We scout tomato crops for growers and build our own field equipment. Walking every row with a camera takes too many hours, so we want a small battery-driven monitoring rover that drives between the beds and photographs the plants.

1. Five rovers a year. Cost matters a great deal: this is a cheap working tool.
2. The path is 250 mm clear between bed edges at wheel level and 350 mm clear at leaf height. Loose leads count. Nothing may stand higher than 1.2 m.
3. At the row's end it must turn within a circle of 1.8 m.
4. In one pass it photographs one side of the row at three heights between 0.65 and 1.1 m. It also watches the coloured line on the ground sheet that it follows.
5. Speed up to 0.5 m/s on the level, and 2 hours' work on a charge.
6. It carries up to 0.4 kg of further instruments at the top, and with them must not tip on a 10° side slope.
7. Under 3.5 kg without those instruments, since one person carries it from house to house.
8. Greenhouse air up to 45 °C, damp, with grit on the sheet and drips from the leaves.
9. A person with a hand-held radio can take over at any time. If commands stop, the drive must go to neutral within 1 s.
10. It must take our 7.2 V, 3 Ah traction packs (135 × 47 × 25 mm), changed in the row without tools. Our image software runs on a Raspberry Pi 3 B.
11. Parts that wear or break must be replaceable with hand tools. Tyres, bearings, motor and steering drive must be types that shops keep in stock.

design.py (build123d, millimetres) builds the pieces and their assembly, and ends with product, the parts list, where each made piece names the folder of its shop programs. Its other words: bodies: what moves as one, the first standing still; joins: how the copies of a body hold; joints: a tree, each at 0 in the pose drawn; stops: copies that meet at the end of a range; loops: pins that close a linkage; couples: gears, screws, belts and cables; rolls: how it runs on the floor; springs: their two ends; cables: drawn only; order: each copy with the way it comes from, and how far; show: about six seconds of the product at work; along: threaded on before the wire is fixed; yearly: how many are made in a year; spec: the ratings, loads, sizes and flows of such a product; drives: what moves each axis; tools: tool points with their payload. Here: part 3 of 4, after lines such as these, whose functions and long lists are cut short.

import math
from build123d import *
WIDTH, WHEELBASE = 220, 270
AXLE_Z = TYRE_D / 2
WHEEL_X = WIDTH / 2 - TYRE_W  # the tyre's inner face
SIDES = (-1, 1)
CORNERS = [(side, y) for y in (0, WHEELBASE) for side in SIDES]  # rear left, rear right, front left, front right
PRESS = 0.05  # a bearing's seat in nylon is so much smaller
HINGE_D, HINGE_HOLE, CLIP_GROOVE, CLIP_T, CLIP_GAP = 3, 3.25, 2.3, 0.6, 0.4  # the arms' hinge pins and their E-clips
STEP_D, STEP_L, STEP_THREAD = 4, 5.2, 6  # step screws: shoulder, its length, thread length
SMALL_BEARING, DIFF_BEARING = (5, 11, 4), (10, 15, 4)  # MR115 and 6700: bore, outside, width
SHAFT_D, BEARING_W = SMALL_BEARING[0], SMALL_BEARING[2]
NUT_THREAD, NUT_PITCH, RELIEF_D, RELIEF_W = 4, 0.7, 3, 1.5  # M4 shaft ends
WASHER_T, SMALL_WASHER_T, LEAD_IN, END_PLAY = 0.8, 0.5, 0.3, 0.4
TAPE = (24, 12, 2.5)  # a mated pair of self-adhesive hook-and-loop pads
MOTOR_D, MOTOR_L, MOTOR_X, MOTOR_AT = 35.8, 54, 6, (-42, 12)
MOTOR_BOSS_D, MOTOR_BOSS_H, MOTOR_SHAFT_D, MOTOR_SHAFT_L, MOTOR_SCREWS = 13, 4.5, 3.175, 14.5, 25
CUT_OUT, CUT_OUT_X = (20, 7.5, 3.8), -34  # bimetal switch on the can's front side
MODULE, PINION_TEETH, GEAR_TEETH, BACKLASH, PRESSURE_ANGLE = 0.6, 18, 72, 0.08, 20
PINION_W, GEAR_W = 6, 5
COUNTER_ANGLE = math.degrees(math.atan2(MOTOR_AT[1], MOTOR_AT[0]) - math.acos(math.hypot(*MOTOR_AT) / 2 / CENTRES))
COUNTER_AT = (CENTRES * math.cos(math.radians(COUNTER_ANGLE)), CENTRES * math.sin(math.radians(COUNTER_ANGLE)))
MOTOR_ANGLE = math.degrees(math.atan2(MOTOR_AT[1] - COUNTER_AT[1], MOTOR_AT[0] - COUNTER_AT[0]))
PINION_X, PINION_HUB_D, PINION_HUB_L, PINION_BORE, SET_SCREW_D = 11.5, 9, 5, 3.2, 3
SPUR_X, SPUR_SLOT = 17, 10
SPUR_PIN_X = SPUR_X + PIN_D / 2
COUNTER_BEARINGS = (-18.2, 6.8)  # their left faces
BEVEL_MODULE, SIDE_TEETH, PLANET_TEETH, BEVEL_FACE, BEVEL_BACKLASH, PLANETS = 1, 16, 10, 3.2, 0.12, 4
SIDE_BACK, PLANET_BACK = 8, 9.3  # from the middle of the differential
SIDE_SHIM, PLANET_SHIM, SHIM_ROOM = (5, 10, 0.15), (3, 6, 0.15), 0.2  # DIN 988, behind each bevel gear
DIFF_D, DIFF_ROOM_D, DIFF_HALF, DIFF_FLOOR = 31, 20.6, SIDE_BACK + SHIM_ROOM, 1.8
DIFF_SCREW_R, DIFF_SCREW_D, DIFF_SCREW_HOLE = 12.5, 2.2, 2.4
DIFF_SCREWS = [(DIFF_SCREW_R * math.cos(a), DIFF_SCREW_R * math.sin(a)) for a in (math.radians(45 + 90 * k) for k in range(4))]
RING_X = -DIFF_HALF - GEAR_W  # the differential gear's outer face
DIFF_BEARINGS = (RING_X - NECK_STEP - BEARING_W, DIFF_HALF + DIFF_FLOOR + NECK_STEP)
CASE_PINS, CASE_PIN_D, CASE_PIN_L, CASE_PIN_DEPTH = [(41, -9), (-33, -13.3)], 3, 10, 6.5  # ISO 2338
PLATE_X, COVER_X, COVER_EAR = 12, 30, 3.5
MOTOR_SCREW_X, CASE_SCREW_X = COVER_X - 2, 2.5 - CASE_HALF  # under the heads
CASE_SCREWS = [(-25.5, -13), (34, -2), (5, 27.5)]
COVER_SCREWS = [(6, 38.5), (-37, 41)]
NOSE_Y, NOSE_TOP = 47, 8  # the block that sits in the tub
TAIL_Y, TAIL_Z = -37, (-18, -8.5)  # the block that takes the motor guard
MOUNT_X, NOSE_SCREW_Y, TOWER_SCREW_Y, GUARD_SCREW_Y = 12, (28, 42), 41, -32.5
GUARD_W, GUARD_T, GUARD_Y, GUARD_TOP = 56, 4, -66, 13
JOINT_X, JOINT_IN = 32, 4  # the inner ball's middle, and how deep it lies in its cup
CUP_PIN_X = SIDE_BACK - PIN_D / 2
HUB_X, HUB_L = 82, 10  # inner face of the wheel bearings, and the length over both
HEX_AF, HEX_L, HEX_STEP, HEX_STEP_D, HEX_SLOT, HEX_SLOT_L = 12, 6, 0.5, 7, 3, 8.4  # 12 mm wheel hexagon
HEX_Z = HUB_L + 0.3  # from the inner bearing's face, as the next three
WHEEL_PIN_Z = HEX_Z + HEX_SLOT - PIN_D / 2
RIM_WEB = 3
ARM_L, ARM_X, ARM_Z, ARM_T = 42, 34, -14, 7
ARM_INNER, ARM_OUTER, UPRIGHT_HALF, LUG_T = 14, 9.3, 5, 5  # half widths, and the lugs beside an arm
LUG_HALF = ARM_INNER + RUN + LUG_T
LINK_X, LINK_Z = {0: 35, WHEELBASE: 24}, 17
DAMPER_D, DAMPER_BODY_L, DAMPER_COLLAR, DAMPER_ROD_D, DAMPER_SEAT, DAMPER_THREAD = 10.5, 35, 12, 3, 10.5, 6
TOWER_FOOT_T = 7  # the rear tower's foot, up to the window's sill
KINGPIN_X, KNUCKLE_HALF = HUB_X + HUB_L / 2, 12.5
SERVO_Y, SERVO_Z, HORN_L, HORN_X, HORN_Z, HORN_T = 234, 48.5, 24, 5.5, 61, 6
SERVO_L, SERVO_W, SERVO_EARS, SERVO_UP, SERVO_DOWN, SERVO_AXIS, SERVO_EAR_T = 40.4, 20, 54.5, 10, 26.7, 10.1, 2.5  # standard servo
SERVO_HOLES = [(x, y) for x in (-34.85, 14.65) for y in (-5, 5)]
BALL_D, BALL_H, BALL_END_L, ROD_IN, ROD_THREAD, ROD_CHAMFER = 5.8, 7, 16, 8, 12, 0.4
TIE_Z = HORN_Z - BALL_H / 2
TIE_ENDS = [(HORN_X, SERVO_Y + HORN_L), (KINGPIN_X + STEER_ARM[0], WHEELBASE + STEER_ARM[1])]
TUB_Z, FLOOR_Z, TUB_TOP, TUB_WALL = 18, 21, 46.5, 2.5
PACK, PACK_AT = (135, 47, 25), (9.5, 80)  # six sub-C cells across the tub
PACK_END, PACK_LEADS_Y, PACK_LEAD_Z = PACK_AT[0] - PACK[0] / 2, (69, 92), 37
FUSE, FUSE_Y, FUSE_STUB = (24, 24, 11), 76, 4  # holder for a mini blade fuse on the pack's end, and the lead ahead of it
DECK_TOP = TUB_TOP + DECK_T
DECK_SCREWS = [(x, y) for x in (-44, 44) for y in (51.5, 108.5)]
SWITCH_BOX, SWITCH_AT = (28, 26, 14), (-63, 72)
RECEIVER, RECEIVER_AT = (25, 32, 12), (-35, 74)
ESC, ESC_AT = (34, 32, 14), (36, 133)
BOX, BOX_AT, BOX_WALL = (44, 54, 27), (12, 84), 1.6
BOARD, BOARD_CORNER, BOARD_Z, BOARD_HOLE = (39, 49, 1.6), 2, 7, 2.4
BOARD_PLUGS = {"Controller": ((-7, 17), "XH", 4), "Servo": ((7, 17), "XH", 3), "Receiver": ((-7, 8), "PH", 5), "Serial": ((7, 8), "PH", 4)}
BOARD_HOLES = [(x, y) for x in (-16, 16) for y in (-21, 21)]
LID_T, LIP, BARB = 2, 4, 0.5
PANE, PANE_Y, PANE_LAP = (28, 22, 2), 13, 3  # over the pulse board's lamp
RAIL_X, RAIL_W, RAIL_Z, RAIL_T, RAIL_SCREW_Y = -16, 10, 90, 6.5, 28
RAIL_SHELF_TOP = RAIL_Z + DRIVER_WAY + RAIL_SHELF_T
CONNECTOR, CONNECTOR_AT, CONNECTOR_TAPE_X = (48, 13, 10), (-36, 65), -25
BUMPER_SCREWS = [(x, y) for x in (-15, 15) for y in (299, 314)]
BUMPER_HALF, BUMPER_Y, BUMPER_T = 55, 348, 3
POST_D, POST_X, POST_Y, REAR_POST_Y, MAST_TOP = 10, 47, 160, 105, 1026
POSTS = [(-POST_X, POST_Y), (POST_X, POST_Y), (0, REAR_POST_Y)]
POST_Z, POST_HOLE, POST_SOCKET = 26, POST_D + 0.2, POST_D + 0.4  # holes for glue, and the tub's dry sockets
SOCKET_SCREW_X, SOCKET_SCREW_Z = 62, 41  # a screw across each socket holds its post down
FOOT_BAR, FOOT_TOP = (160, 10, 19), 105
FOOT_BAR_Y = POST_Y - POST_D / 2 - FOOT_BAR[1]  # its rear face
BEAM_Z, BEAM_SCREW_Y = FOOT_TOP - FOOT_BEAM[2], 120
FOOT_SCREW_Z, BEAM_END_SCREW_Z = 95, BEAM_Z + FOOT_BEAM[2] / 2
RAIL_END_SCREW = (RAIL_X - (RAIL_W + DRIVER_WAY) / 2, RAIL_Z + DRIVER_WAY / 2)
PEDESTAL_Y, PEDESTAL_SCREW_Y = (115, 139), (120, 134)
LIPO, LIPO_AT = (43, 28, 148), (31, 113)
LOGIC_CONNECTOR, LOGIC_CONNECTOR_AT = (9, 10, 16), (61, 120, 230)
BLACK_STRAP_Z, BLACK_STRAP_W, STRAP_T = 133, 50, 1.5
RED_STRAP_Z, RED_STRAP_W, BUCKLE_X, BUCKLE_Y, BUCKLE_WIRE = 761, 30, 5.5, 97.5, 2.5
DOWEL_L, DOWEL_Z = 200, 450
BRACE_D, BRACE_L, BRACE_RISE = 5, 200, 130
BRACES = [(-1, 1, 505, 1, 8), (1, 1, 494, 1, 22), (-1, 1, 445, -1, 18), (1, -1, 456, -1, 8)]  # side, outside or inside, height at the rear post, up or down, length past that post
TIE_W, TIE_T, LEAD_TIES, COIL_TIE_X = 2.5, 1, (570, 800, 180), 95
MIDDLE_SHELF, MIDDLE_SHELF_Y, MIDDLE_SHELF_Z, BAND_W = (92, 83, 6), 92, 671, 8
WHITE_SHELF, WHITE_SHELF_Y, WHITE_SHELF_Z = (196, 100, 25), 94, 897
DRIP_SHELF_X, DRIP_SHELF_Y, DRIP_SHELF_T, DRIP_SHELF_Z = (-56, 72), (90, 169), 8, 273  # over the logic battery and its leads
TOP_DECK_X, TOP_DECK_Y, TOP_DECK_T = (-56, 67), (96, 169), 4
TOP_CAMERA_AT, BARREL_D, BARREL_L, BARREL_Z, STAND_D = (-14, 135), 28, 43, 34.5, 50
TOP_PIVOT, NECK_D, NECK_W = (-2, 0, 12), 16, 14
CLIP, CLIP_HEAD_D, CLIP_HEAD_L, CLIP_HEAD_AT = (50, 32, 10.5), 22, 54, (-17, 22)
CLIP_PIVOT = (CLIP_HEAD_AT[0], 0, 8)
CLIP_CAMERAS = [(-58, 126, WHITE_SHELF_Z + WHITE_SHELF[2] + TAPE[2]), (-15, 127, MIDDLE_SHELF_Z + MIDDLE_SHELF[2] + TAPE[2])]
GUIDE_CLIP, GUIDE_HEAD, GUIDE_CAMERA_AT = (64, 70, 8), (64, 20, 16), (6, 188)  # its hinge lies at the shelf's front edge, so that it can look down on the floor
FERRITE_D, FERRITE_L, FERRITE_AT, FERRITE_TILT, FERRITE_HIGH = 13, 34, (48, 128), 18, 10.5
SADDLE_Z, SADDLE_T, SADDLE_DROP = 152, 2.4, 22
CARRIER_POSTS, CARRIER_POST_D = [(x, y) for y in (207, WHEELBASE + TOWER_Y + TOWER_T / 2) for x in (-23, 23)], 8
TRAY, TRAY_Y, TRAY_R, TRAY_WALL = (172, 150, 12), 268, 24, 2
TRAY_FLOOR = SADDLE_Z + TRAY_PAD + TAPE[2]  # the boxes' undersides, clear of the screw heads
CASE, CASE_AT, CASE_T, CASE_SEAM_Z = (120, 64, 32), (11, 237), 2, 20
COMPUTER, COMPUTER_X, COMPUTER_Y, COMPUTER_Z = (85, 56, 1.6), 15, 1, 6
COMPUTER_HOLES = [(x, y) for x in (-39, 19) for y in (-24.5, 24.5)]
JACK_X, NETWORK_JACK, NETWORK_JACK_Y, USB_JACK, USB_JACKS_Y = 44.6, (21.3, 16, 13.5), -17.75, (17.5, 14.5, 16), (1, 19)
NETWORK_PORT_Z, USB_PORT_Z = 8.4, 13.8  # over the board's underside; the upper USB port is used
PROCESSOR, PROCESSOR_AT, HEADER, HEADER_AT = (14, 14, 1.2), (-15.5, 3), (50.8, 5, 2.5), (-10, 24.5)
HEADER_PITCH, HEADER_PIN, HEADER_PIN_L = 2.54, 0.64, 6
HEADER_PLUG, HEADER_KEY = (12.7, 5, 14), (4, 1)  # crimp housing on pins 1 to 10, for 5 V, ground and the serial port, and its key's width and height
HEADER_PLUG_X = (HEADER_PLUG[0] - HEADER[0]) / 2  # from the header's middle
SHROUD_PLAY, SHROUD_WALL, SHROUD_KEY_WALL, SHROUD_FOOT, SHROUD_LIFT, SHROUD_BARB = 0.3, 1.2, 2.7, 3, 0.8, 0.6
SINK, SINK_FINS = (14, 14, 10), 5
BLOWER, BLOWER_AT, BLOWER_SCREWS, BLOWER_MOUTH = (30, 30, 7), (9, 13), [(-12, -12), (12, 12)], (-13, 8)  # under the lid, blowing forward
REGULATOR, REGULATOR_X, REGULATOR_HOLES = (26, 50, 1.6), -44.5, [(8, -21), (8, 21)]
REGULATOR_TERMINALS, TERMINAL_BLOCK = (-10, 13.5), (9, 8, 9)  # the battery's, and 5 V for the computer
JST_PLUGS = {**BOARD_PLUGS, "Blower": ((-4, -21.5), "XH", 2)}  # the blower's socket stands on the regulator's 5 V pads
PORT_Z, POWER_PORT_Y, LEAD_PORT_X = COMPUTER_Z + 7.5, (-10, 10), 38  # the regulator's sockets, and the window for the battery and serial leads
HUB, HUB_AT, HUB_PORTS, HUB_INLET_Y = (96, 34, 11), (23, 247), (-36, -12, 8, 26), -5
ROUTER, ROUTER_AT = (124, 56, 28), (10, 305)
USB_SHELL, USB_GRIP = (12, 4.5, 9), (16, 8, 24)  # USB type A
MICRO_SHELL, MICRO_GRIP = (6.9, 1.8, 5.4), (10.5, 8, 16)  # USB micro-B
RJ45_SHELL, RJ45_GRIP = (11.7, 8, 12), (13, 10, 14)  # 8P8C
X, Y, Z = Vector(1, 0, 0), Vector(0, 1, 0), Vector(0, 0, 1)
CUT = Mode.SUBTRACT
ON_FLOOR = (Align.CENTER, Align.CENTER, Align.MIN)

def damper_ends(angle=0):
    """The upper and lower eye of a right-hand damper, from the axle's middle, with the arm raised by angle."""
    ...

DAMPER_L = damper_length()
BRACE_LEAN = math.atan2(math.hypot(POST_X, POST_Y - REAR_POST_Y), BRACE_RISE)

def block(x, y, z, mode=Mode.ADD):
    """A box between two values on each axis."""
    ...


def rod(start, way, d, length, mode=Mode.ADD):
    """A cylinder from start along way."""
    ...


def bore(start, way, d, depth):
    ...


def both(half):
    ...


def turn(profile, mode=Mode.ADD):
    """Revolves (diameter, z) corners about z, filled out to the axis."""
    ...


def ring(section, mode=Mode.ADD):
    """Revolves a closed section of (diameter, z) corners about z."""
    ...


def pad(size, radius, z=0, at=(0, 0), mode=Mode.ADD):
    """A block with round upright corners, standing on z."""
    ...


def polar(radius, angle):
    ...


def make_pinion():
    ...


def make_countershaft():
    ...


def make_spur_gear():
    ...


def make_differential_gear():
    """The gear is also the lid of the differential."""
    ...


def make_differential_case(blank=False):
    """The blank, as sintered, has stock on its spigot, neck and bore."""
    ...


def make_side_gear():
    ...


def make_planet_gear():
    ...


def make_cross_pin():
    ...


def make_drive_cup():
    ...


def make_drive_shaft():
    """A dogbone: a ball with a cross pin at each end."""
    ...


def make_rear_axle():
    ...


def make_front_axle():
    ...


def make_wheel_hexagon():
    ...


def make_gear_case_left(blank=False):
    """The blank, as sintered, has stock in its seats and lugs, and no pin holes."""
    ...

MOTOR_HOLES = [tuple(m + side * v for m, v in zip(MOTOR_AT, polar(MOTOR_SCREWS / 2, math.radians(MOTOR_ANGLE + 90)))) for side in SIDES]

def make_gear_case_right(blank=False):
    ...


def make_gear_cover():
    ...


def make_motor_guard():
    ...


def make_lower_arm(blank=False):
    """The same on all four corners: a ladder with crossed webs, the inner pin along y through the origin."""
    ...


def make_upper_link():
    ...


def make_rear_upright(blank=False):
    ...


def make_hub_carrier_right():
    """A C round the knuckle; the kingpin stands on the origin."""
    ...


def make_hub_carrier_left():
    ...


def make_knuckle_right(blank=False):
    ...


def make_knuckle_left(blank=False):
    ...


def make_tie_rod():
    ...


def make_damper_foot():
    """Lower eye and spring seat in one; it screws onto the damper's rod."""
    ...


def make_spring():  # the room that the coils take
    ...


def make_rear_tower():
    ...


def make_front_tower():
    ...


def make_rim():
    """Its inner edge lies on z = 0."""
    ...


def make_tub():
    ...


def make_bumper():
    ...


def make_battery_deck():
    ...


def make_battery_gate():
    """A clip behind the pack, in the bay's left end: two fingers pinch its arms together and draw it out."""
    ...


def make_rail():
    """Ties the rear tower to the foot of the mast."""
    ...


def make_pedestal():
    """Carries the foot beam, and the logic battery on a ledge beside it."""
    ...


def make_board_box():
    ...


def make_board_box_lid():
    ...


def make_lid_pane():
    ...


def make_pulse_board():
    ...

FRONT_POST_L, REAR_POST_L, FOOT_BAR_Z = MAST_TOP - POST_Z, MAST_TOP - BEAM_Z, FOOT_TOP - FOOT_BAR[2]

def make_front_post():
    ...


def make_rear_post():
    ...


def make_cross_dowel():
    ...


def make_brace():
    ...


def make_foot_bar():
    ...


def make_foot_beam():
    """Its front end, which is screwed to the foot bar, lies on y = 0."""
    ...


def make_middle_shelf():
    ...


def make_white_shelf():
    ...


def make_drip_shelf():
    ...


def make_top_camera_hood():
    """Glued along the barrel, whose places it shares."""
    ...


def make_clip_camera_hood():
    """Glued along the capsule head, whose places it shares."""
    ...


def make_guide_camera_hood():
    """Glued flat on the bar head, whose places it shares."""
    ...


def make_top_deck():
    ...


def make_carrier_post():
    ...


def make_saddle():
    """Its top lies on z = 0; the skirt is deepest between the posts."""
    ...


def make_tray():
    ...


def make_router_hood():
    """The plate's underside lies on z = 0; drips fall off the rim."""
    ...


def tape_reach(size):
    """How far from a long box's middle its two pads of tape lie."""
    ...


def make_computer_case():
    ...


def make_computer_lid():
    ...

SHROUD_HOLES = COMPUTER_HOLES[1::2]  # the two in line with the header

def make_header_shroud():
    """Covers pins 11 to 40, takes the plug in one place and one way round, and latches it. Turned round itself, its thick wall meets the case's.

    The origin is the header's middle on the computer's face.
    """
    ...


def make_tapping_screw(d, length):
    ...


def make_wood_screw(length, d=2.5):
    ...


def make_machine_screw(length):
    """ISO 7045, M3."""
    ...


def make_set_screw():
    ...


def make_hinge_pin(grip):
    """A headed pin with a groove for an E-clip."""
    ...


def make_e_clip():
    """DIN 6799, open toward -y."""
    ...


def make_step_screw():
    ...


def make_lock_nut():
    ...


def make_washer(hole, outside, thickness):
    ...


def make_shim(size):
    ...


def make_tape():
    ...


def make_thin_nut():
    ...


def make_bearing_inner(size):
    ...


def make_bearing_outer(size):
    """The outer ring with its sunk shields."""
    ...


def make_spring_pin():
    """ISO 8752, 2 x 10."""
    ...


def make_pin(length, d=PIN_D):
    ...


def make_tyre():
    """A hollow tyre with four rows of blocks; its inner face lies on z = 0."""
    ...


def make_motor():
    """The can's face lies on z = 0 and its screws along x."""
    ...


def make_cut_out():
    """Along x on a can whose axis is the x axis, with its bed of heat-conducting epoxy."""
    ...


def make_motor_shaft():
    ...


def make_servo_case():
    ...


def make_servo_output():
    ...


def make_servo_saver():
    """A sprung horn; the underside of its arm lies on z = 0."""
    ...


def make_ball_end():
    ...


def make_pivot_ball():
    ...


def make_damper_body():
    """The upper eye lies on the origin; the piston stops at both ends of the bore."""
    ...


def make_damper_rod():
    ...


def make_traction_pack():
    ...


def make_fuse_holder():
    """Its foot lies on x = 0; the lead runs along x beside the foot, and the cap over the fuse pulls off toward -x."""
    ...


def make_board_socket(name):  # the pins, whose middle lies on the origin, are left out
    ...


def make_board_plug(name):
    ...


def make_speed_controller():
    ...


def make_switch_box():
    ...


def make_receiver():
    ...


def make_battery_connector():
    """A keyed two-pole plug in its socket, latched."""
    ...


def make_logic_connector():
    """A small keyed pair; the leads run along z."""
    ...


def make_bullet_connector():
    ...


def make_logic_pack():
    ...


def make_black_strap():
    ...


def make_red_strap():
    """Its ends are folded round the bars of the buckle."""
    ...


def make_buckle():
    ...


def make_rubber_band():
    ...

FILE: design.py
def cable_tie(first, second, apart):
    """A tie round two bundles, each an ellipse (along x, along y), with its head at the side."""
    with BuildPart() as tie:
        for grow, mode in ((TIE_T, Mode.ADD), (0, CUT)):
            with BuildSketch():
                Ellipse(first[0] + grow, first[1] + grow)
                with Locations((apart, 0)):
                    Ellipse(second[0] + grow, second[1] + grow)
                Polygon((0, -first[1] - grow + 0.05), (apart, -second[1] - grow + 0.05), (apart, second[1] + grow - 0.05),
                        (0, first[1] + grow - 0.05), align=None)
            extrude(amount=TIE_W / 2, both=True, mode=mode)
        block((apart + second[0] + TIE_T / 2, apart + second[0] + 4), both(2.5), both(2.3))
    return tie.part


def make_brace_tie():
    r = BRACE_D / 2
    return cable_tie((POST_D / 2, POST_D / 2), (r, r / math.cos(BRACE_LEAN) + TIE_W / 2 * math.tan(BRACE_LEAN)), POST_D / 2 + r)


def make_dowel_tie():
    slanted = (POST_D / 2, POST_D / math.sqrt(2) + TIE_W / 2)
    return cable_tie(slanted, slanted, POST_D)


def hinge_lug(pivot, way, d, width, rise):
    """Adds the lug of a camera's head, with a pin each side along way."""
    with Locations(Plane(pivot, x_dir=Z, z_dir=way)):
        Cylinder(d / 2, width)
        Box(rise, d, width, align=(Align.MIN, Align.CENTER, Align.CENTER))
        Cylinder(1, width + 6)


def hinge_fork(pivot, way, d, width):
    """Cuts the room in which that lug turns; the friction discs are left out."""
    with Locations(Plane(pivot, x_dir=Z, z_dir=way)):
        Cylinder(d / 2, width + 0.1, mode=CUT)
        Box(d, 2 * d, width + 0.1, align=(Align.MIN, Align.CENTER, Align.CENTER), mode=CUT)
        Cylinder(1.05, width + 6.1, mode=CUT)


def make_top_camera():
    """The barrel with its lug; it looks along -x."""
    left = -BARREL_L / 2 + 3
    with BuildPart() as camera:
        rod((left, 0, BARREL_Z), X, BARREL_D, BARREL_L)
        fillet(camera.edges().filter_by(GeomType.CIRCLE), 3.5)
        rod((left, 0, BARREL_Z), -X, BARREL_D - 4, 7)
        for start in (1, 4.2):  # the focus ring's two ribs
            rod((left - start, 0, BARREL_Z), -X, BARREL_D - 2, 2)
        hinge_lug(TOP_PIVOT, Y, 10, 6, BARREL_Z - BARREL_D / 2 + 1.5 - TOP_PIVOT[2])
        bore((left + 2, 0, BARREL_Z), X, BARREL_D - 4, BARREL_L - 4)  # room for the board
        bore((left - 7, 0, BARREL_Z), X, 14, 10)
    return camera.part


def make_top_camera_stand():
    x, _, z = TOP_PIVOT
    with BuildPart() as stand:
        turn([(STAND_D, 0), (STAND_D, 1.5), (STAND_D - 14, 4.5), (0, 5)])
        block((x - NECK_D / 2, x + NECK_D / 2), both(NECK_W / 2), (2.5, z))
        rod((x, -NECK_W / 2, z), Y, NECK_D, NECK_W)
        hinge_fork(TOP_PIVOT, Y, 12, 6)
    return stand.part


def make_camera_board(size):
    """Sensor board with lens holder, looking along z."""
    with BuildPart() as board:
        if len(size) == 1:
            rod((0, 0, 0), -Z, size[0], 1.2)
        else:
            block(both(size[0] / 2), both(size[1] / 2), (-1.2, 0))
        block(both(5.5), both(5.5), (0, 3))
    return board.part


def make_lens(d, length):
    with BuildPart() as lens:
        turn([(9, 0), (9, length - 4), (d, length - 4), (d, length), (d - 3, length), (d - 5, length - 1), (0, length - 0.5)])
    return lens.part


def make_clip_camera():
    """A capsule head with its lug; it looks along -x."""
    x, z = CLIP_HEAD_AT
    with BuildPart() as camera:
        rod((x, -CLIP_HEAD_L / 2, z), Y, CLIP_HEAD_D, CLIP_HEAD_L)
        fillet(camera.edges().filter_by(GeomType.CIRCLE), 8)
        hinge_lug(CLIP_PIVOT, Y, 5, 10, 5)
        rod((x, 0, z), X, 7, CLIP_HEAD_D / 2 + 6)  # strain relief
        block((x - 5, x + 2), both(18), (z - 7, z + 7), CUT)  # room for the board
        bore((x, 0, z), -X, 12, CLIP_HEAD_D)
    return camera.part


def make_clip_camera_clip():
    """Folded shut."""
    length, width, high = CLIP
    with BuildPart() as clip:
        pad((length - 4, width, 4), 2, 0, (-2, 0))
        pad((length - 4, width, 4), 2, high - 4.5, (-2, 0))
        rod((length / 2 - high / 2, -width / 2 - 0.5, high / 2), Y, high, width + 1)  # the clip's own hinge
        bore((length / 2 - high / 2, -width / 2 - 0.5, high / 2), Y, 4, 3)
        hinge_fork(CLIP_PIVOT, Y, 6.5, 10)
    return clip.part


GUIDE_PIVOT, GUIDE_HEAD_Y, GUIDE_HEAD_Z = (0, 0, GUIDE_CLIP[2] / 2), -3, GUIDE_CLIP[2] + 0.5
GUIDE_LENS_Z, GUIDE_SENSOR_Y = GUIDE_HEAD_Z + GUIDE_HEAD[2] / 2, GUIDE_HEAD_Y - 2


def make_guide_camera():
    """A bar head with its lug; it looks along +y."""
    with BuildPart() as camera:
        pad(GUIDE_HEAD, 3, GUIDE_HEAD_Z, (0, GUIDE_HEAD_Y))
        fillet(camera.faces().sort_by(Axis.Z)[-1].edges(), 2.5)
        hinge_lug(GUIDE_PIVOT, X, 6, 20, 5)
        block(both(20), (GUIDE_SENSOR_Y - 1.2, GUIDE_SENSOR_Y + 5.8), (GUIDE_LENS_Z - 7, GUIDE_LENS_Z + 7), CUT)  # room for the board
        bore((0, GUIDE_SENSOR_Y, GUIDE_LENS_Z), Y, 12, 11.3)
        bore((0, GUIDE_SENSOR_Y, GUIDE_LENS_Z), Y, 10, GUIDE_HEAD[1])
    return camera.part


def make_guide_camera_clip():
    """Folded shut; the head's hinge lies in its round front edge."""
    width, length, high = GUIDE_CLIP
    with BuildPart() as clip:
        block(both(width / 2), (high / 2 - length, 0), (0, high))
        rod((-width / 2, 0, high / 2), X, high, width)
        block(both(width), (-length, -12), (high / 2 - 0.4, high / 2 + 0.4), CUT)  # between the two leaves
        hinge_fork(GUIDE_PIVOT, X, high + 1, 20)
    return clip.part


def make_ferrite():
    with BuildPart() as ferrite:
        ring([(3.6, 0), (6, 0), (FERRITE_D, 4), (FERRITE_D, FERRITE_L - 4), (6, FERRITE_L), (3.6, FERRITE_L)])
    return ferrite.part


FERRITE_SLOTS = [(FERRITE_AT[0], FERRITE_AT[1] + way * (FERRITE_D + TIE_T) / 2) for way in SIDES]


def make_ferrite_tie():
    """Over the ferrite and through two holes of the top deck, whose face lies on z = 0."""
    r, crown = FERRITE_D / 2, FERRITE_HIGH + 0.7
    with BuildPart() as tie:
        for grow, mode in ((TIE_T, Mode.ADD), (0, CUT)):
            with BuildSketch(Plane.YZ):
                with Locations((0, crown)):
                    Circle(r + grow)
                    Rectangle(2 * (r + grow), crown + TOP_DECK_T + grow, align=(Align.CENTER, Align.MAX))
            extrude(amount=TIE_W / 2, both=True, mode=mode)
        block(both(2.3), (-r - 4.5, -r - TIE_T / 2), (0.5, 5))
    return tie.part


def socket(at, way, shell):
    """Cuts the opening for a plug's shell, which comes from way."""
    with Locations(Plane(at, x_dir=Y if abs(way.X) else X, z_dir=-way)):
        Box(shell[0], shell[1] - PRESS, shell[2] + 0.3, align=ON_FLOOR, mode=CUT)


def make_computer():
    t = COMPUTER[2]
    with BuildPart() as board:
        pad(COMPUTER, 3)
        pad(PROCESSOR, 0.3, t, PROCESSOR_AT)
        pad(HEADER, 0.3, t, HEADER_AT)
        with Locations((*HEADER_AT, t + HEADER[2])):
            with GridLocations(HEADER_PITCH, HEADER_PITCH, 20, 2):
                Box(HEADER_PIN, HEADER_PIN, HEADER_PIN_L, align=ON_FLOOR)
        for x, size in ((-31.9, (7.6, 5.6, 2.8)), (-10.5, (15, 11.5, 6.5)), (11, (7, 14, 6))):  # power, video and sound sockets, unused
            pad(size, 0.3, t, (x, size[1] / 2 - COMPUTER[1] / 2 - 1.5))
        for y, size in ((NETWORK_JACK_Y, NETWORK_JACK), *((y, USB_JACK) for y in USB_JACKS_Y)):
            pad(size, 0.3, t, (JACK_X - size[0] / 2, y))
        socket((JACK_X, NETWORK_JACK_Y, NETWORK_PORT_Z), X, RJ45_SHELL)
        for y in USB_JACKS_Y:
            for z in (USB_PORT_Z, USB_PORT_Z - 8.5):
                socket((JACK_X, y, z), X, USB_SHELL)
        for x, y in COMPUTER_HOLES:
            bore((x, y, 0), Z, 2.7, t)
    return board.part


def make_header_plug():
    """Two rows of five, with the key beside the odd pins; the leads leave at its top."""
    with BuildPart() as plug:
        pad(HEADER_PLUG, 0.3)
        block(both(HEADER_KEY[0] / 2), (-HEADER_PLUG[1] / 2 - HEADER_KEY[1], 0), (0, HEADER_PLUG[2]))
        with GridLocations(HEADER_PITCH, HEADER_PITCH, 5, 2):
            Box(HEADER_PIN, HEADER_PIN - PRESS, HEADER_PIN_L + 0.5, align=ON_FLOOR, mode=CUT)
    return plug.part


def make_heat_sink():
    with BuildPart() as sink:
        Box(*SINK, align=ON_FLOOR)
        with Locations((0, 0, 1.5)):
            with GridLocations((SINK[0] - 1) / (SINK_FINS - 1), 1, SINK_FINS - 1, 1):
                Box((SINK[0] - 1) / (SINK_FINS - 1) - 1, SINK[1], SINK[2], align=ON_FLOOR, mode=CUT)
    return sink.part


def make_blower():
    """Its back lies on z = 0; it draws from below and blows along +y. The wheel is left out."""
    with BuildPart() as blower:
        pad(BLOWER, 2, -BLOWER[2])
        bore((0, 0, -1), -Z, 26, BLOWER[2] - 2)
        block(BLOWER_MOUTH, (0, BLOWER[1]), (1 - BLOWER[2], -1), CUT)
        bore((0, 0, -1), -Z, 21, BLOWER[2])
        rod((0, 0, -1), -Z, 13, BLOWER[2] - 2.5)  # the motor
        for at in BLOWER_SCREWS:
            bore((*at, 0), -Z, 1.75, BLOWER[2])
    return blower.part


def make_regulator():
    width, _, t = REGULATOR
    z = PORT_Z - COMPUTER_Z
    with BuildPart() as board:
        pad(REGULATOR, 2)
        rod((7, 4, t), Z, 10, 5)  # choke
        for y in REGULATOR_TERMINALS:
            pad(TERMINAL_BLOCK, 0.5, t, (width / 2 - 1 - TERMINAL_BLOCK[0] / 2, y))
        for y in POWER_PORT_Y:
            block((-width / 2, -width / 2 + 14), (y - 7.3, y + 7.3), (t, z + 3.5))
            socket((-width / 2, y, z), -X, USB_SHELL)
        for x, y in REGULATOR_HOLES:
            bore((x, y, 0), Z, 2.7, t)
    return board.part


def make_hub():
    with BuildPart() as hub:
        pad(HUB, 4)
        fillet(hub.faces().sort_by(Axis.Z)[-1].edges(), 1.5)
        for x in HUB_PORTS:
            socket((x, 5, HUB[2]), Z, USB_SHELL)
            bore((x, -9, HUB[2]), -Z, 2.5, 0.5)  # the port's lamp
        socket((-HUB[0] / 2, HUB_INLET_Y, HUB[2] / 2), -X, MICRO_SHELL)  # 5 V inlet
    return hub.part


def make_router():
    with BuildPart() as router:
        pad(ROUTER, 8)
        fillet(router.faces().sort_by(Axis.Z)[-1].edges(), 4)
        socket((ROUTER[0] / 2, 0, ROUTER[2] - 11), X, RJ45_SHELL)
        socket((-ROUTER[0] / 2, 0, ROUTER[2] - 11), -X, MICRO_SHELL)  # 5 V inlet
    return router.part


def make_plug(shell, grip):
    """The grip's front lies on z = 0, and the lead leaves along +z."""
    with BuildPart() as plug:
        block(both(shell[0] / 2), both(shell[1] / 2), (-shell[2], 0))
        pad(grip, 2)
        turn([(7, grip[2]), (5, grip[2] + 6)])
    return plug.part


# ---------------------------------------------------------------- places


def place(at, z=Z, x=None):
    return Location(Plane(at, x_dir=x, z_dir=z))


def radial(angle):
    """A direction square to the axles, from forward toward up."""
    return Vector(0, *polar(1, math.radians(angle)))


def on_shaft(x, at=(0, 0), way=1, angle=0):
    """On a shaft that runs across the car through at, with z along it."""
    return place((x, at[0], AXLE_Z + at[1]), X * way, radial(angle))


def corner(side, y, x, z=0, dy=0):
    """A point of a suspension corner: x outward, z over the axle."""
    return Vector(side * x, y + dy, AXLE_Z + z)


def on_hub(side, y, z):
    return on_shaft(side * (HUB_X + z), (y, 0), side)


def damper_eyes(side, y):
    return [corner(side, y, end.X, end.Z, end.Y) for end in damper_ends()]


def on_damper(side, y, below):
    top, foot = damper_eyes(side, y)
    up = (top - foot).normalized()
    return place(top - up * below, up, Y.cross(up))


def pin_way(y):
    """Hinge pins go in from the nearer end of the car."""
    return Y if y else -Y


def on_hinge(side, y, x, along):
    """On an arm's hinge pin, with y downward."""
    return place(corner(side, y, x, ARM_Z) + pin_way(y) * along, pin_way(y), X * pin_way(y).Y)


def link_way(side, y):
    """The side from which a link's outer screw goes in."""
    return Y if (side, y) == CORNERS[0] else -Y


def meshed(phase, toward):
    """The angle of a pinion's first tooth when it lies toward a gear whose first tooth is at phase."""
    return toward + 180 + 180 / PINION_TEETH - (phase - toward) * GEAR_TEETH / PINION_TEETH


PINION_STEP = 360 / PINION_TEETH
COUNTER_PHASE = 80 + meshed(0, COUNTER_ANGLE) % PINION_STEP
MOTOR_PHASE = 160 + meshed(COUNTER_PHASE, MOTOR_ANGLE) % PINION_STEP
AXLE = Vector(0, 0, AXLE_Z)
PLANET_WAYS = [radial(360 / PLANETS * k) for k in range(PLANETS)]
TIE_BALLS = [(Vector(side * x, y, TIE_Z), Vector(side * (to_x - x), to_y - y).normalized()) for side in SIDES
             for (x, y), (to_x, to_y) in (TIE_ENDS, TIE_ENDS[::-1])]


def brace_line(side, outside, height, way, past):
    """A brace lies on the rear post at height and on one front post: its start, its direction, and its two touching points with the way out from the post."""
    rear, front = Vector(*POSTS[2], height), Vector(side * POST_X, POST_Y, height + way * BRACE_RISE)
    along = (front - rear).normalized()
    out = Vector(along.Y * side, -along.X * side).normalized() * outside
    return rear + out * (POST_D + BRACE_D) / 2 - along * past, along, [(rear, out), (front, out)]


BRACE_LINES = [brace_line(*brace) for brace in BRACES]
LEAD_TIE_WAY = Vector(1, 0.3, 0).normalized()

COIL_TIE_AT, COIL_TIE_WAY = Vector(COIL_TIE_X, POST_Y + POST_D, DOWEL_Z), Vector(0, -1, 1).normalized()
ESC_ORIGIN, CONNECTOR_ORIGIN = Vector(*ESC_AT, FLOOR_Z + TAPE[2]), Vector(*CONNECTOR_AT, RAIL_SHELF_TOP + TAPE[2])
SWITCH_ORIGIN, RECEIVER_ORIGIN, BOX_ORIGIN = (Vector(*at, DECK_TOP + TAPE[2]) for at in (SWITCH_AT, RECEIVER_AT, BOX_AT))
BOARD_PLACE = place(BOX_ORIGIN + Z * BOARD_Z, Z, -X)  # its sockets lie to the rear, clear of the mast's foot
CASE_ORIGIN, ROUTER_ORIGIN = Vector(*CASE_AT, TRAY_FLOOR), Vector(*ROUTER_AT, TRAY_FLOOR)
ROUTER_HOOD_AT = ROUTER_ORIGIN + Z * (ROUTER[2] + TAPE[2])
COMPUTER_AT, REGULATOR_AT = CASE_ORIGIN + (COMPUTER_X, COMPUTER_Y, COMPUTER_Z), CASE_ORIGIN + (REGULATOR_X, 0, COMPUTER_Z)
ON_BOARD = {name: BOARD_PLACE * Pos(*at, BOARD[2]) for name, (at, *_) in BOARD_PLUGS.items()}
ON_BOARD["Blower"] = Pos(REGULATOR_AT + (*JST_PLUGS["Blower"][0], REGULATOR[2]))
SHROUD_AT, BLOWER_ORIGIN = COMPUTER_AT + (*HEADER_AT, COMPUTER[2]), CASE_ORIGIN + (*BLOWER_AT, CASE[2])
HEADER_PLUG_AT = SHROUD_AT + (HEADER_PLUG_X, 0, HEADER[2])
HUB_ORIGIN = Vector(*HUB_AT, TRAY_FLOOR + CASE[2] + LID_T + TAPE[2])
HUB_SOCKETS, HUB_INLET = [HUB_ORIGIN + (x, 5, HUB[2]) for x in HUB_PORTS], HUB_ORIGIN + (-HUB[0] / 2, HUB_INLET_Y, HUB[2] / 2)
COMPUTER_SOCKETS = [COMPUTER_AT + (JACK_X, y, z) for y, z in ((NETWORK_JACK_Y, NETWORK_PORT_Z), (USB_JACKS_Y[0], USB_PORT_Z))]
POWER_SOCKETS = [CASE_ORIGIN + (REGULATOR_X - REGULATOR[0] / 2, y, PORT_Z) for y in POWER_PORT_Y]
ROUTER_SOCKETS = [ROUTER_ORIGIN + (side * ROUTER[0] / 2, 0, ROUTER[2] - 11) for side in SIDES]
TOP_CAMERA, GUIDE_AT = Vector(*TOP_CAMERA_AT, MAST_TOP + TAPE[2]), Vector(*GUIDE_CAMERA_AT, WHITE_SHELF_Z + WHITE_SHELF[2] + TAPE[2])
TOP_SENSOR = TOP_CAMERA + (5 - BARREL_L / 2 + 8, 0, BARREL_Z)
CLIP_SENSORS = [Vector(at) + (CLIP_HEAD_AT[0] + 0.8, 0, CLIP_HEAD_AT[1]) for at in CLIP_CAMERAS]
GUIDE_SENSOR = GUIDE_AT + (0, GUIDE_SENSOR_Y, GUIDE_LENS_Z)
CUT_OUT_AT = AXLE + (CUT_OUT_X, *MOTOR_AT)
FERRITE_WAY = X.rotate(Axis.Y, FERRITE_TILT)
FERRITE_START = Vector(*FERRITE_AT, MAST_TOP + FERRITE_HIGH) - FERRITE_WAY * FERRITE_L / 2
BULLETS = [Vector(-60, -20, 76), Vector(-60, -13, 79)]


def two_pads(middle, reach):
    """Tape under a unit, so far to each side of its middle."""
    return [place(middle + reach * way - Z * TAPE[2], Z, Z.cross(reach).normalized()) for way in SIDES]


# Each taped unit: what it stands on, and the places of its pads
TAPED = {
    "Speed controller-1": ("Tub-1", two_pads(ESC_ORIGIN, Y * 9)),
    "Cut-off switch-1": ("Battery deck-1", two_pads(SWITCH_ORIGIN, Y * 6.5)),
    "Receiver-1": ("Battery deck-1", two_pads(RECEIVER_ORIGIN, Y * 9)),
    "Board box-1": ("Battery deck-1", two_pads(BOX_ORIGIN, Y * 14)),
    "Battery connector-1": ("Rail-1", [Pos(CONNECTOR_TAPE_X, CONNECTOR_AT[1], RAIL_SHELF_TOP)]),
    "Computer case-1": ("Tray-1", two_pads(CASE_ORIGIN, X * tape_reach(CASE))),
    "Router-1": ("Tray-1", two_pads(ROUTER_ORIGIN, X * tape_reach(ROUTER))),
    "Router hood-1": ("Router-1", two_pads(ROUTER_HOOD_AT, X * tape_reach(ROUTER))),
    "USB hub-1": ("Computer lid-1", two_pads(HUB_ORIGIN, X * tape_reach(HUB))),
    "Top camera stand-1": ("Top deck-1", two_pads(TOP_CAMERA, Y * 12)),
    "Clip camera clip-1": ("White shelf-1", two_pads(Vector(CLIP_CAMERAS[0]) - X * 2, X * 13)),
    "Clip camera clip-2": ("Middle shelf-1", two_pads(Vector(CLIP_CAMERAS[1]) - X * 2, X * 13)),
    "Guide camera clip-1": ("White shelf-1", two_pads(GUIDE_AT - Y * 33, Y * 24)),
}

if __name__ == "__main__":
    screw, long_screw, small_screw = make_tapping_screw(2.9, 9.5), make_tapping_screw(2.9, 13), make_tapping_screw(2.2, 6.5)
    step_screw, nut, washer = make_step_screw(), make_lock_nut(), make_washer(4.3, 9, WASHER_T)
    small_inner, small_outer, diff_inner, diff_outer = (make(size) for size in (SMALL_BEARING, DIFF_BEARING)
        for make in (make_bearing_inner, make_bearing_outer))
    long_pin, short_pin, usb_plug, micro_plug = make_pin(10), make_pin(8), make_plug(USB_SHELL, USB_GRIP), make_plug(MICRO_SHELL, MICRO_GRIP)
    small_board, small_lens = make_camera_board((34, 13)), make_lens(12, 8)

    def copies(piece, places):
        return [where * piece for where in places]

    hub_bearings = [on_hub(side, y, z) for side, y in CORNERS for z in (0, HUB_L - BEARING_W)]
    assembly = Compound(children=[
        make_tub(),  # Tub-1
        Pos(AXLE) * make_gear_case_left(),  # Gear case left-1
        Pos(AXLE) * make_gear_case_right(),  # Gear case right-1
        *copies(make_pin(CASE_PIN_L, CASE_PIN_D), [on_shaft(-CASE_PIN_L / 2, at) for at in CASE_PINS]),  # Case pin
        Pos(AXLE) * make_gear_cover(),  # Gear cover-1
        Pos(AXLE) * make_motor_guard(),  # Motor guard-1
        *copies(make_tapping_screw(2.9, 25), [on_shaft(CASE_SCREW_X, at, -1) for at in CASE_SCREWS]),  # Case screw
        *copies(screw, [on_shaft(PLATE_X + COVER_EAR, at) for at in COVER_SCREWS]),  # Cover screw
        *copies(long_screw, [place((side * MOUNT_X, GUARD_SCREW_Y, AXLE_Z + TAIL_Z[0] - GUARD_T), -Z) for side in SIDES]),  # Guard screw
        *copies(screw, [place((side * MOUNT_X, y, TUB_Z), -Z) for side in SIDES for y in NOSE_SCREW_Y]),  # Gearbox screw
        on_shaft(MOTOR_X, MOTOR_AT, 1, MOTOR_ANGLE + 90) * make_motor(),  # Motor-1
        on_shaft(MOTOR_X, MOTOR_AT, 1, MOTOR_PHASE) * make_motor_shaft(),  # Motor shaft-1
        Pos(CUT_OUT_AT) * make_cut_out(),  # Motor cut-out-1
        *copies(make_machine_screw(25), [on_shaft(MOTOR_SCREW_X, at) for at in MOTOR_HOLES]),  # Motor screw
        on_shaft(PINION_X, MOTOR_AT, 1, MOTOR_PHASE) * make_pinion(),  # Pinion-1
        place(AXLE + (PINION_X + PINION_HUB_L / 2, *MOTOR_AT) + radial(MOTOR_PHASE) * (MOTOR_SHAFT_D / 2 - 0.3 + 3), radial(MOTOR_PHASE)) * make_set_screw(),  # Set screw-1
        on_shaft(0, COUNTER_AT, 1, COUNTER_PHASE) * make_countershaft(),  # Countershaft-1
        *copies(small_inner, [on_shaft(x, COUNTER_AT) for x in COUNTER_BEARINGS]),  # Countershaft bearing inner
        *copies(small_outer, [on_shaft(x, COUNTER_AT) for x in COUNTER_BEARINGS]),  # Countershaft bearing outer
        place(AXLE + (SPUR_PIN_X, *COUNTER_AT) - radial(COUNTER_PHASE) * 5, radial(COUNTER_PHASE)) * long_pin,  # Spur pin-1
        on_shaft(SPUR_X, COUNTER_AT, 1, COUNTER_PHASE) * make_spur_gear(),  # Spur gear-1
        on_shaft(SPUR_X + GEAR_W, COUNTER_AT) * washer,  # Spur washer-1
        on_shaft(SPUR_X + GEAR_W + WASHER_T, COUNTER_AT) * nut,  # Spur nut-1
        on_shaft(0) * make_differential_case(),  # Differential case-1
        on_shaft(-DIFF_HALF, way=-1) * make_differential_gear(),  # Differential gear-1
        *copies(make_tapping_screw(DIFF_SCREW_D, 9.5), [on_shaft(RING_X, at, -1) for at in DIFF_SCREWS]),  # Differential screw
        *copies(diff_inner, [on_shaft(x) for x in DIFF_BEARINGS]),  # Differential bearing inner
        *copies(diff_outer, [on_shaft(x) for x in DIFF_BEARINGS]),  # Differential bearing outer
        *copies(make_cross_pin(), [place(AXLE, -X, Y), place(AXLE, X, Z)]),  # Cross pin
        *copies(make_planet_gear(), [place(AXLE, way, X) * Rot(0, 0, 180 / PLANET_TEETH) for way in PLANET_WAYS]),  # Planet gear
        *copies(make_side_gear(), [on_shaft(0, way=side) for side in SIDES]),  # Side gear
        *copies(make_shim(PLANET_SHIM), [place(AXLE + way * PLANET_BACK, way) for way in PLANET_WAYS]),  # Planet shim
        *copies(make_shim(SIDE_SHIM), [on_shaft(side * SIDE_BACK, way=side) for side in SIDES]),  # Side shim
        *copies(make_drive_cup(), [on_shaft(0, way=side) for side in SIDES]),  # Drive cup
        *copies(short_pin, [place(corner(side, 0, CUP_PIN_X, 0, -4), Y) for side in SIDES]),  # Cup pin
        *copies(make_drive_shaft(), [on_shaft(side * JOINT_X, way=side) for side in SIDES]),  # Drive shaft
        *copies(make_spring_pin(), [place(corner(side, 0, x, 0, -5), Y) for side in SIDES for x in (JOINT_X, JOINT_X + ARM_L)]),  # Shaft pin
        Pos(AXLE) * make_rear_tower(),  # Rear tower-1
        *copies(long_screw, [Pos(side * MOUNT_X, TOWER_SCREW_Y, AXLE_Z + NOSE_TOP + TOWER_FOOT_T) for side in SIDES]),  # Tower screw
        Pos(0, WHEELBASE, AXLE_Z) * make_front_tower(),  # Front tower-1
        Pos(0, 0, TUB_Z - BUMPER_T) * make_bumper(),  # Bumper-1
        *copies(long_screw, [place((x, y, TUB_Z - BUMPER_T), -Z) for x, y in BUMPER_SCREWS]),  # Bumper screw
        *copies(make_lower_arm(), [place(corner(side, y, ARM_X, ARM_Z), Z * side, X * side) for side, y in CORNERS]),  # Lower arm
        *copies(make_hinge_pin(2 * LUG_HALF), [on_hinge(*at, ARM_X, LUG_HALF) for at in CORNERS]),  # Inner hinge pin
        *copies(make_hinge_pin(2 * ARM_OUTER), [on_hinge(*at, ARM_X + ARM_L, ARM_OUTER) for at in CORNERS]),  # Outer hinge pin
        *copies(make_e_clip(), [on_hinge(*at, x, -half - CLIP_GAP - 0.02 - CLIP_T) for at in CORNERS for x, half in ((ARM_X, LUG_HALF), (ARM_X + ARM_L, ARM_OUTER))]),  # Hinge clip
        *copies(make_upper_link(), [place(corner(side, y, LINK_X[y], LINK_Z), Z * side, X * side) for side, y in CORNERS]),  # Upper link
        *copies(step_screw, [place(corner(side, y, LINK_X[y], LINK_Z, -STEP_L / 2), -Y) for side, y in CORNERS]),  # Inner link screw
        *copies(step_screw, [place(corner(side, y, LINK_X[y] + ARM_L, LINK_Z) + link_way(side, y) * STEP_L / 2, link_way(side, y)) for side, y in CORNERS]),  # Outer link screw
        *copies(make_damper_body(), [on_damper(*at, 0) for at in CORNERS]),  # Damper body
        *copies(make_damper_rod(), [on_damper(*at, 0) for at in CORNERS]),  # Damper rod
        *copies(make_spring(), [on_damper(*at, DAMPER_L - DAMPER_SEAT) for at in CORNERS]),  # Spring
        *copies(make_damper_foot(), [on_damper(*at, DAMPER_L) for at in CORNERS]),  # Damper foot
        *copies(step_screw, [place(damper_eyes(*at)[0] - Y * STEP_L / 2, -Y) for at in CORNERS]),  # Upper damper screw
        *copies(step_screw, [place(damper_eyes(*at)[1] + Y * STEP_L / 2, Y) for at in CORNERS]),  # Lower damper screw
        *copies(make_rear_upright(), [place(corner(side, 0, HUB_X), Z, X * side) for side in SIDES]),  # Rear upright
        Pos(corner(-1, WHEELBASE, KINGPIN_X)) * make_hub_carrier_left(),  # Hub carrier left-1
        Pos(corner(1, WHEELBASE, KINGPIN_X)) * make_hub_carrier_right(),  # Hub carrier right-1
        Pos(corner(-1, WHEELBASE, KINGPIN_X)) * make_knuckle_left(),  # Knuckle left-1
        Pos(corner(1, WHEELBASE, KINGPIN_X)) * make_knuckle_right(),  # Knuckle right-1
        *copies(step_screw, [place(corner(side, WHEELBASE, KINGPIN_X, way * (KNUCKLE_HALF + STEP_L)), Z * way) for side in SIDES for way in SIDES]),  # Kingpin
        *copies(small_inner, hub_bearings),  # Wheel bearing inner
        *copies(small_outer, hub_bearings),  # Wheel bearing outer
        *copies(make_rear_axle(), [on_hub(side, 0, 0) for side in SIDES]),  # Rear axle
        *copies(make_front_axle(), [on_hub(side, WHEELBASE, 0) for side in SIDES]),  # Front axle
        *copies(long_pin, [place(corner(side, y, HUB_X + WHEEL_PIN_Z, 0, -5), Y) for side, y in CORNERS]),  # Wheel pin
        *copies(make_wheel_hexagon(), [on_hub(*at, HEX_Z) for at in CORNERS]),  # Wheel hexagon
        *copies(make_rim(), [on_hub(*at, WHEEL_X - HUB_X) for at in CORNERS]),  # Rim
        *copies(make_tyre(), [on_hub(*at, WHEEL_X - HUB_X) for at in CORNERS]),  # Tyre
        *copies(washer, [on_hub(*at, HEX_Z + HEX_L + RIM_WEB) for at in CORNERS]),  # Wheel washer
        *copies(nut, [on_hub(*at, HEX_Z + HEX_L + RIM_WEB + WASHER_T) for at in CORNERS]),  # Wheel nut
        Pos(0, SERVO_Y, SERVO_Z) * make_servo_case(),  # Servo case-1
        Pos(0, SERVO_Y, SERVO_Z) * make_servo_output(),  # Servo output-1
        *copies(screw, [Pos(x, SERVO_Y + y, SERVO_Z + SERVO_EAR_T) for x, y in SERVO_HOLES]),  # Servo screw
        Pos(0, SERVO_Y, HORN_Z) * make_servo_saver(),  # Servo saver-1
        Pos(0, SERVO_Y, HORN_Z + HORN_T) * make_machine_screw(8),  # Horn screw-1
        *copies(make_tie_rod(), [place(at + way * (BALL_END_L - ROD_IN), Z, way) for at, way in TIE_BALLS[::2]]),  # Tie rod
        *copies(make_ball_end(), [place(at, Z, way) for at, way in TIE_BALLS]),  # Ball end
        *copies(make_thin_nut(), [place(at + way * BALL_END_L, way) for at, way in TIE_BALLS]),  # Tie rod nut
        *copies(make_pivot_ball(), [Pos(at) for at, _ in TIE_BALLS]),  # Pivot ball
        *copies(long_screw, [place(at + Z * way * BALL_H / 2, Z * way) for (at, _), way in zip(TIE_BALLS, SIDES * 2)]),  # Ball screw
        Pos(*PACK_AT, FLOOR_Z) * make_traction_pack(),  # Traction battery-1
        Pos(PACK_END, FUSE_Y, PACK_LEAD_Z) * make_fuse_holder(),  # Pack fuse-1
        Pos(0, PACK_AT[1], 0) * make_battery_gate(),  # Battery gate-1
        *copies(make_tape(), [where for _, places in TAPED.values() for where in places]),  # Tape pad
        Pos(ESC_ORIGIN) * make_speed_controller(),  # Speed controller-1
        Pos(0, 0, TUB_TOP) * make_battery_deck(),  # Battery deck-1
        *copies(screw, [Pos(x, y, DECK_TOP) for x, y in DECK_SCREWS]),  # Deck screw
        Pos(SWITCH_ORIGIN) * make_switch_box(),  # Cut-off switch-1
        Pos(RECEIVER_ORIGIN) * make_receiver(),  # Receiver-1
        Pos(BOX_ORIGIN) * make_board_box(),  # Board box-1
        BOARD_PLACE * make_pulse_board(),  # Pulse board-1
        ON_BOARD["Controller"] * make_board_socket("Controller"),  # Controller socket-1
        ON_BOARD["Controller"] * make_board_plug("Controller"),  # Controller plug-1
        ON_BOARD["Servo"] * make_board_socket("Servo"),  # Servo socket-1
        ON_BOARD["Servo"] * make_board_plug("Servo"),  # Servo plug-1
        ON_BOARD["Receiver"] * make_board_socket("Receiver"),  # Receiver socket-1
        ON_BOARD["Receiver"] * make_board_plug("Receiver"),  # Receiver plug-1
        ON_BOARD["Serial"] * make_board_socket("Serial"),  # Serial socket-1
        ON_BOARD["Serial"] * make_board_plug("Serial"),  # Serial plug-1
        *copies(small_screw, [Pos(BOX_ORIGIN + (x, y, BOARD_Z + BOARD[2])) for x, y in BOARD_HOLES]),  # Board screw
        Pos(BOX_ORIGIN + Z * BOX[2]) * make_board_box_lid(),  # Board box lid-1
        Pos(BOX_ORIGIN + (0, PANE_Y, BOX[2] + LID_T)) * make_lid_pane(),  # Lid pane-1
        Pos(RAIL_X, 0, RAIL_Z) * make_rail(),  # Rail-1
        *copies(long_screw, [Pos(RAIL_X, RAIL_SCREW_Y, RAIL_Z + RAIL_T), place((RAIL_END_SCREW[0], FOOT_BAR_Y - 4, RAIL_END_SCREW[1]), -Y)]),  # Rail screw
        Pos(CONNECTOR_ORIGIN) * make_battery_connector(),  # Battery connector-1
        *copies(make_bullet_connector(), [place(at, X) for at in BULLETS]),  # Bullet connector
        Pos(0, 0, FLOOR_Z) * make_pedestal(),  # Pedestal-1
        *copies(screw, [place((0, y, TUB_Z), -Z) for y in PEDESTAL_SCREW_Y]),  # Pedestal screw
        *copies(make_front_post(), [Pos(*at, POST_Z) for at in POSTS[:2]]),  # Front post
        Pos(*POSTS[2], BEAM_Z) * make_rear_post(),  # Rear post-1
        Pos(0, FOOT_BAR_Y, FOOT_BAR_Z) * make_foot_bar(),  # Foot bar-1
        Pos(0, FOOT_BAR_Y, BEAM_Z) * make_foot_beam(),  # Foot beam-1
        *copies(make_wood_screw(16), [place((x, FOOT_BAR_Y, FOOT_SCREW_Z), -Y) for x, _ in POSTS[:2]]),  # Post screw
        place((0, FOOT_BAR_Y + FOOT_BAR[1], BEAM_END_SCREW_Z), Y) * make_wood_screw(25),  # Beam screw-1
        Pos(0, BEAM_SCREW_Y, FOOT_TOP) * make_washer(3.2, 7, SMALL_WASHER_T),  # Mast washer-1
        Pos(0, BEAM_SCREW_Y, FOOT_TOP + SMALL_WASHER_T) * make_tapping_screw(2.9, 25),  # Mast screw-1
        *copies(make_tapping_screw(2.9, 19), [place((side * SOCKET_SCREW_X, POST_Y, SOCKET_SCREW_Z), X * side) for side in SIDES]),  # Socket screw
        place((-DOWEL_L / 2, POST_Y + POST_D, DOWEL_Z), X) * make_cross_dowel(),  # Cross dowel-1
        *copies(make_dowel_tie(), [place((x, y, DOWEL_Z), (math.copysign(1, x), 0, 1), Y) for x, y in POSTS[:2]]),  # Dowel tie
        *copies(make_brace(), [place(start, along) for start, along, _ in BRACE_LINES]),  # Brace
        *copies(make_brace_tie(), [place(at, Z, out) for *_, touching in BRACE_LINES for at, out in touching]),  # Brace tie
        *copies(make_brace_tie(), [place((*POSTS[1], z), Z, LEAD_TIE_WAY) for z in LEAD_TIES]),  # Lead tie
        place(COIL_TIE_AT, X, COIL_TIE_WAY) * make_brace_tie(),  # Coil tie-1
        Pos(0, 0, DRIP_SHELF_Z) * make_drip_shelf(),  # Drip shelf-1
        Pos(0, 0, MIDDLE_SHELF_Z) * make_middle_shelf(),  # Middle shelf-1
        Pos(0, 0, MIDDLE_SHELF_Z) * make_rubber_band(),  # Rubber band-1
        Pos(0, 0, WHITE_SHELF_Z) * make_white_shelf(),  # White shelf-1
        Pos(0, 0, MAST_TOP - TOP_DECK_T) * make_top_deck(),  # Top deck-1
        Pos(0, 0, RED_STRAP_Z) * make_red_strap(),  # Red strap-1
        Pos(0, BUCKLE_Y, RED_STRAP_Z) * make_buckle(),  # Buckle-1
        Pos(*LIPO_AT, BEAM_Z) * make_logic_pack(),  # Logic battery-1
        Pos(LOGIC_CONNECTOR_AT) * make_logic_connector(),  # Logic connector-1
        Pos(0, 0, BLACK_STRAP_Z) * make_black_strap(),  # Black strap-1
        Pos(TOP_CAMERA) * make_top_camera_stand(),  # Top camera stand-1
        Pos(TOP_CAMERA) * make_top_camera(),  # Top camera-1
        Pos(TOP_CAMERA) * make_top_camera_hood(),  # Top camera hood-1
        place(TOP_SENSOR, -X, Y) * make_camera_board((BARREL_D - 4,)),  # Top camera board-1
        place(TOP_SENSOR - X * 3, -X) * make_lens(14, 14),  # Top camera lens-1
        *copies(make_clip_camera_clip(), [Pos(at) for at in CLIP_CAMERAS]),  # Clip camera clip
        *copies(make_clip_camera_hood(), [Pos(at) for at in CLIP_CAMERAS]),  # Clip camera hood
        *copies(make_clip_camera(), [Pos(at) for at in CLIP_CAMERAS]),  # Clip camera
        *copies(small_board, [place(at, -X, Y) for at in CLIP_SENSORS]),  # Clip camera board
        *copies(small_lens, [place(at - X * 3, -X) for at in CLIP_SENSORS]),  # Clip camera lens
        Pos(GUIDE_AT) * make_guide_camera_clip(),  # Guide camera clip-1
        Pos(GUIDE_AT) * make_guide_camera(),  # Guide camera-1
        Pos(GUIDE_AT) * make_guide_camera_hood(),  # Guide camera hood-1
        place(GUIDE_SENSOR, Y, X) * small_board,  # Guide camera board-1
        place(GUIDE_SENSOR + Y * 3, Y) * small_lens,  # Guide camera lens-1
        place(FERRITE_START, FERRITE_WAY) * make_ferrite(),  # Ferrite-1
        Pos(*FERRITE_AT, MAST_TOP) * make_ferrite_tie(),  # Ferrite tie-1
        *copies(make_carrier_post(), [Pos(*at, FLOOR_Z) for at in CARRIER_POSTS[:2]]),  # Carrier post
        *copies(long_screw, [place((*at, TUB_Z), -Z) for at in CARRIER_POSTS[:2]]),  # Carrier post screw
        Pos(0, 0, SADDLE_Z) * make_saddle(),  # Saddle-1
        Pos(0, TRAY_Y, SADDLE_Z) * make_tray(),  # Tray-1
        *copies(long_screw, [Pos(*at, SADDLE_Z + TRAY_WALL) for at in CARRIER_POSTS]),  # Tray screw
        Pos(CASE_ORIGIN) * make_computer_case(),  # Computer case-1
        Pos(COMPUTER_AT) * make_computer(),  # Computer-1
        Pos(COMPUTER_AT + (*PROCESSOR_AT, COMPUTER[2] + PROCESSOR[2])) * make_heat_sink(),  # Heat sink-1
        Pos(SHROUD_AT) * make_header_shroud(),  # Header shroud-1
        *copies(make_tapping_screw(2.2, 9.5), [Pos(COMPUTER_AT + (x, y, COMPUTER[2] + SHROUD_FOOT)) for x, y in SHROUD_HOLES]),  # Shroud screw
        Pos(HEADER_PLUG_AT) * make_header_plug(),  # Header plug-1
        Pos(REGULATOR_AT) * make_regulator(),  # Regulator-1
        ON_BOARD["Blower"] * make_board_socket("Blower"),  # Blower socket-1
        ON_BOARD["Blower"] * make_board_plug("Blower"),  # Blower plug-1
        *copies(small_screw, [Pos(at + (x, y, COMPUTER[2])) for at, holes in ((COMPUTER_AT, COMPUTER_HOLES[::2]), (REGULATOR_AT, REGULATOR_HOLES)) for x, y in holes]),  # Computer screw
        Pos(CASE_ORIGIN + Z * CASE[2]) * make_computer_lid(),  # Computer lid-1
        Pos(BLOWER_ORIGIN) * make_blower(),  # Blower-1
        *copies(small_screw, [Pos(BLOWER_ORIGIN + (*at, LID_T)) for at in BLOWER_SCREWS]),  # Blower screw
        Pos(HUB_ORIGIN) * make_hub(),  # USB hub-1
        Pos(ROUTER_ORIGIN) * make_router(),  # Router-1
        Pos(ROUTER_HOOD_AT) * make_router_hood(),  # Router hood-1
        *copies(usb_plug, [Pos(at) for at in HUB_SOCKETS[:2]]),  # Black USB plug
        *copies(usb_plug, [Pos(at) for at in HUB_SOCKETS[2:]]),  # White USB plug
        place(POWER_SOCKETS[0], -X, Y) * usb_plug,  # Grey USB plug-1
        *copies(usb_plug, [place(COMPUTER_SOCKETS[1], X, Y), place(POWER_SOCKETS[1], -X, Y)]),  # Blue USB plug

        place(ROUTER_SOCKETS[0], -X, Y) * micro_plug,  # Router power plug-1
        place(HUB_INLET, -X, Y) * micro_plug,  # Hub power plug-1
        *copies(make_plug(RJ45_SHELL, RJ45_GRIP), [place(at, X, Y) for at in (COMPUTER_SOCKETS[0], ROUTER_SOCKETS[1])]),  # Network plug
    ])


# ---------------------------------------------------------------- the product


def n(name, *numbers):
    return [f"{name}-{k}" for k in numbers or (1,)]


def every(name, count):
    return n(name, *range(1, count + 1))


def made(name, material, finish, **more):
    return {name: {"folder": name.lower().replace(" ", "_"), "material": material, "finish": finish, **more}}


def bought(names, what, finish=None, **more):
    return {name: {"bought": what, **({"finish": finish} if finish else {}), **more} for name in ([names] if isinstance(names, str) else names)}


def thread(male, d, pitch, start, end):
    return {"male": male, "d": d, "pitch": pitch, "from": start, "to": end}


def shaft_thread(shoulder, end):
    return [thread(True, NUT_THREAD, NUT_PITCH, [0, 0, shoulder + RELIEF_W], [0, 0, end])]


def put(copies, way=None, travel=30, **more):
    return {"put": [copies] if isinstance(copies, str) else copies, **({"from": list(way), "travel": travel} if way is not None else {}), **more}


def tied(copies):
    return [put(copy, in_place="tied") for copy in copies]


def group(name, *steps):
    return {"group": name, "steps": list(steps)}


def bearing(name, k):
    return [f"{name} bearing inner-{k}", f"{name} bearing outer-{k}"]
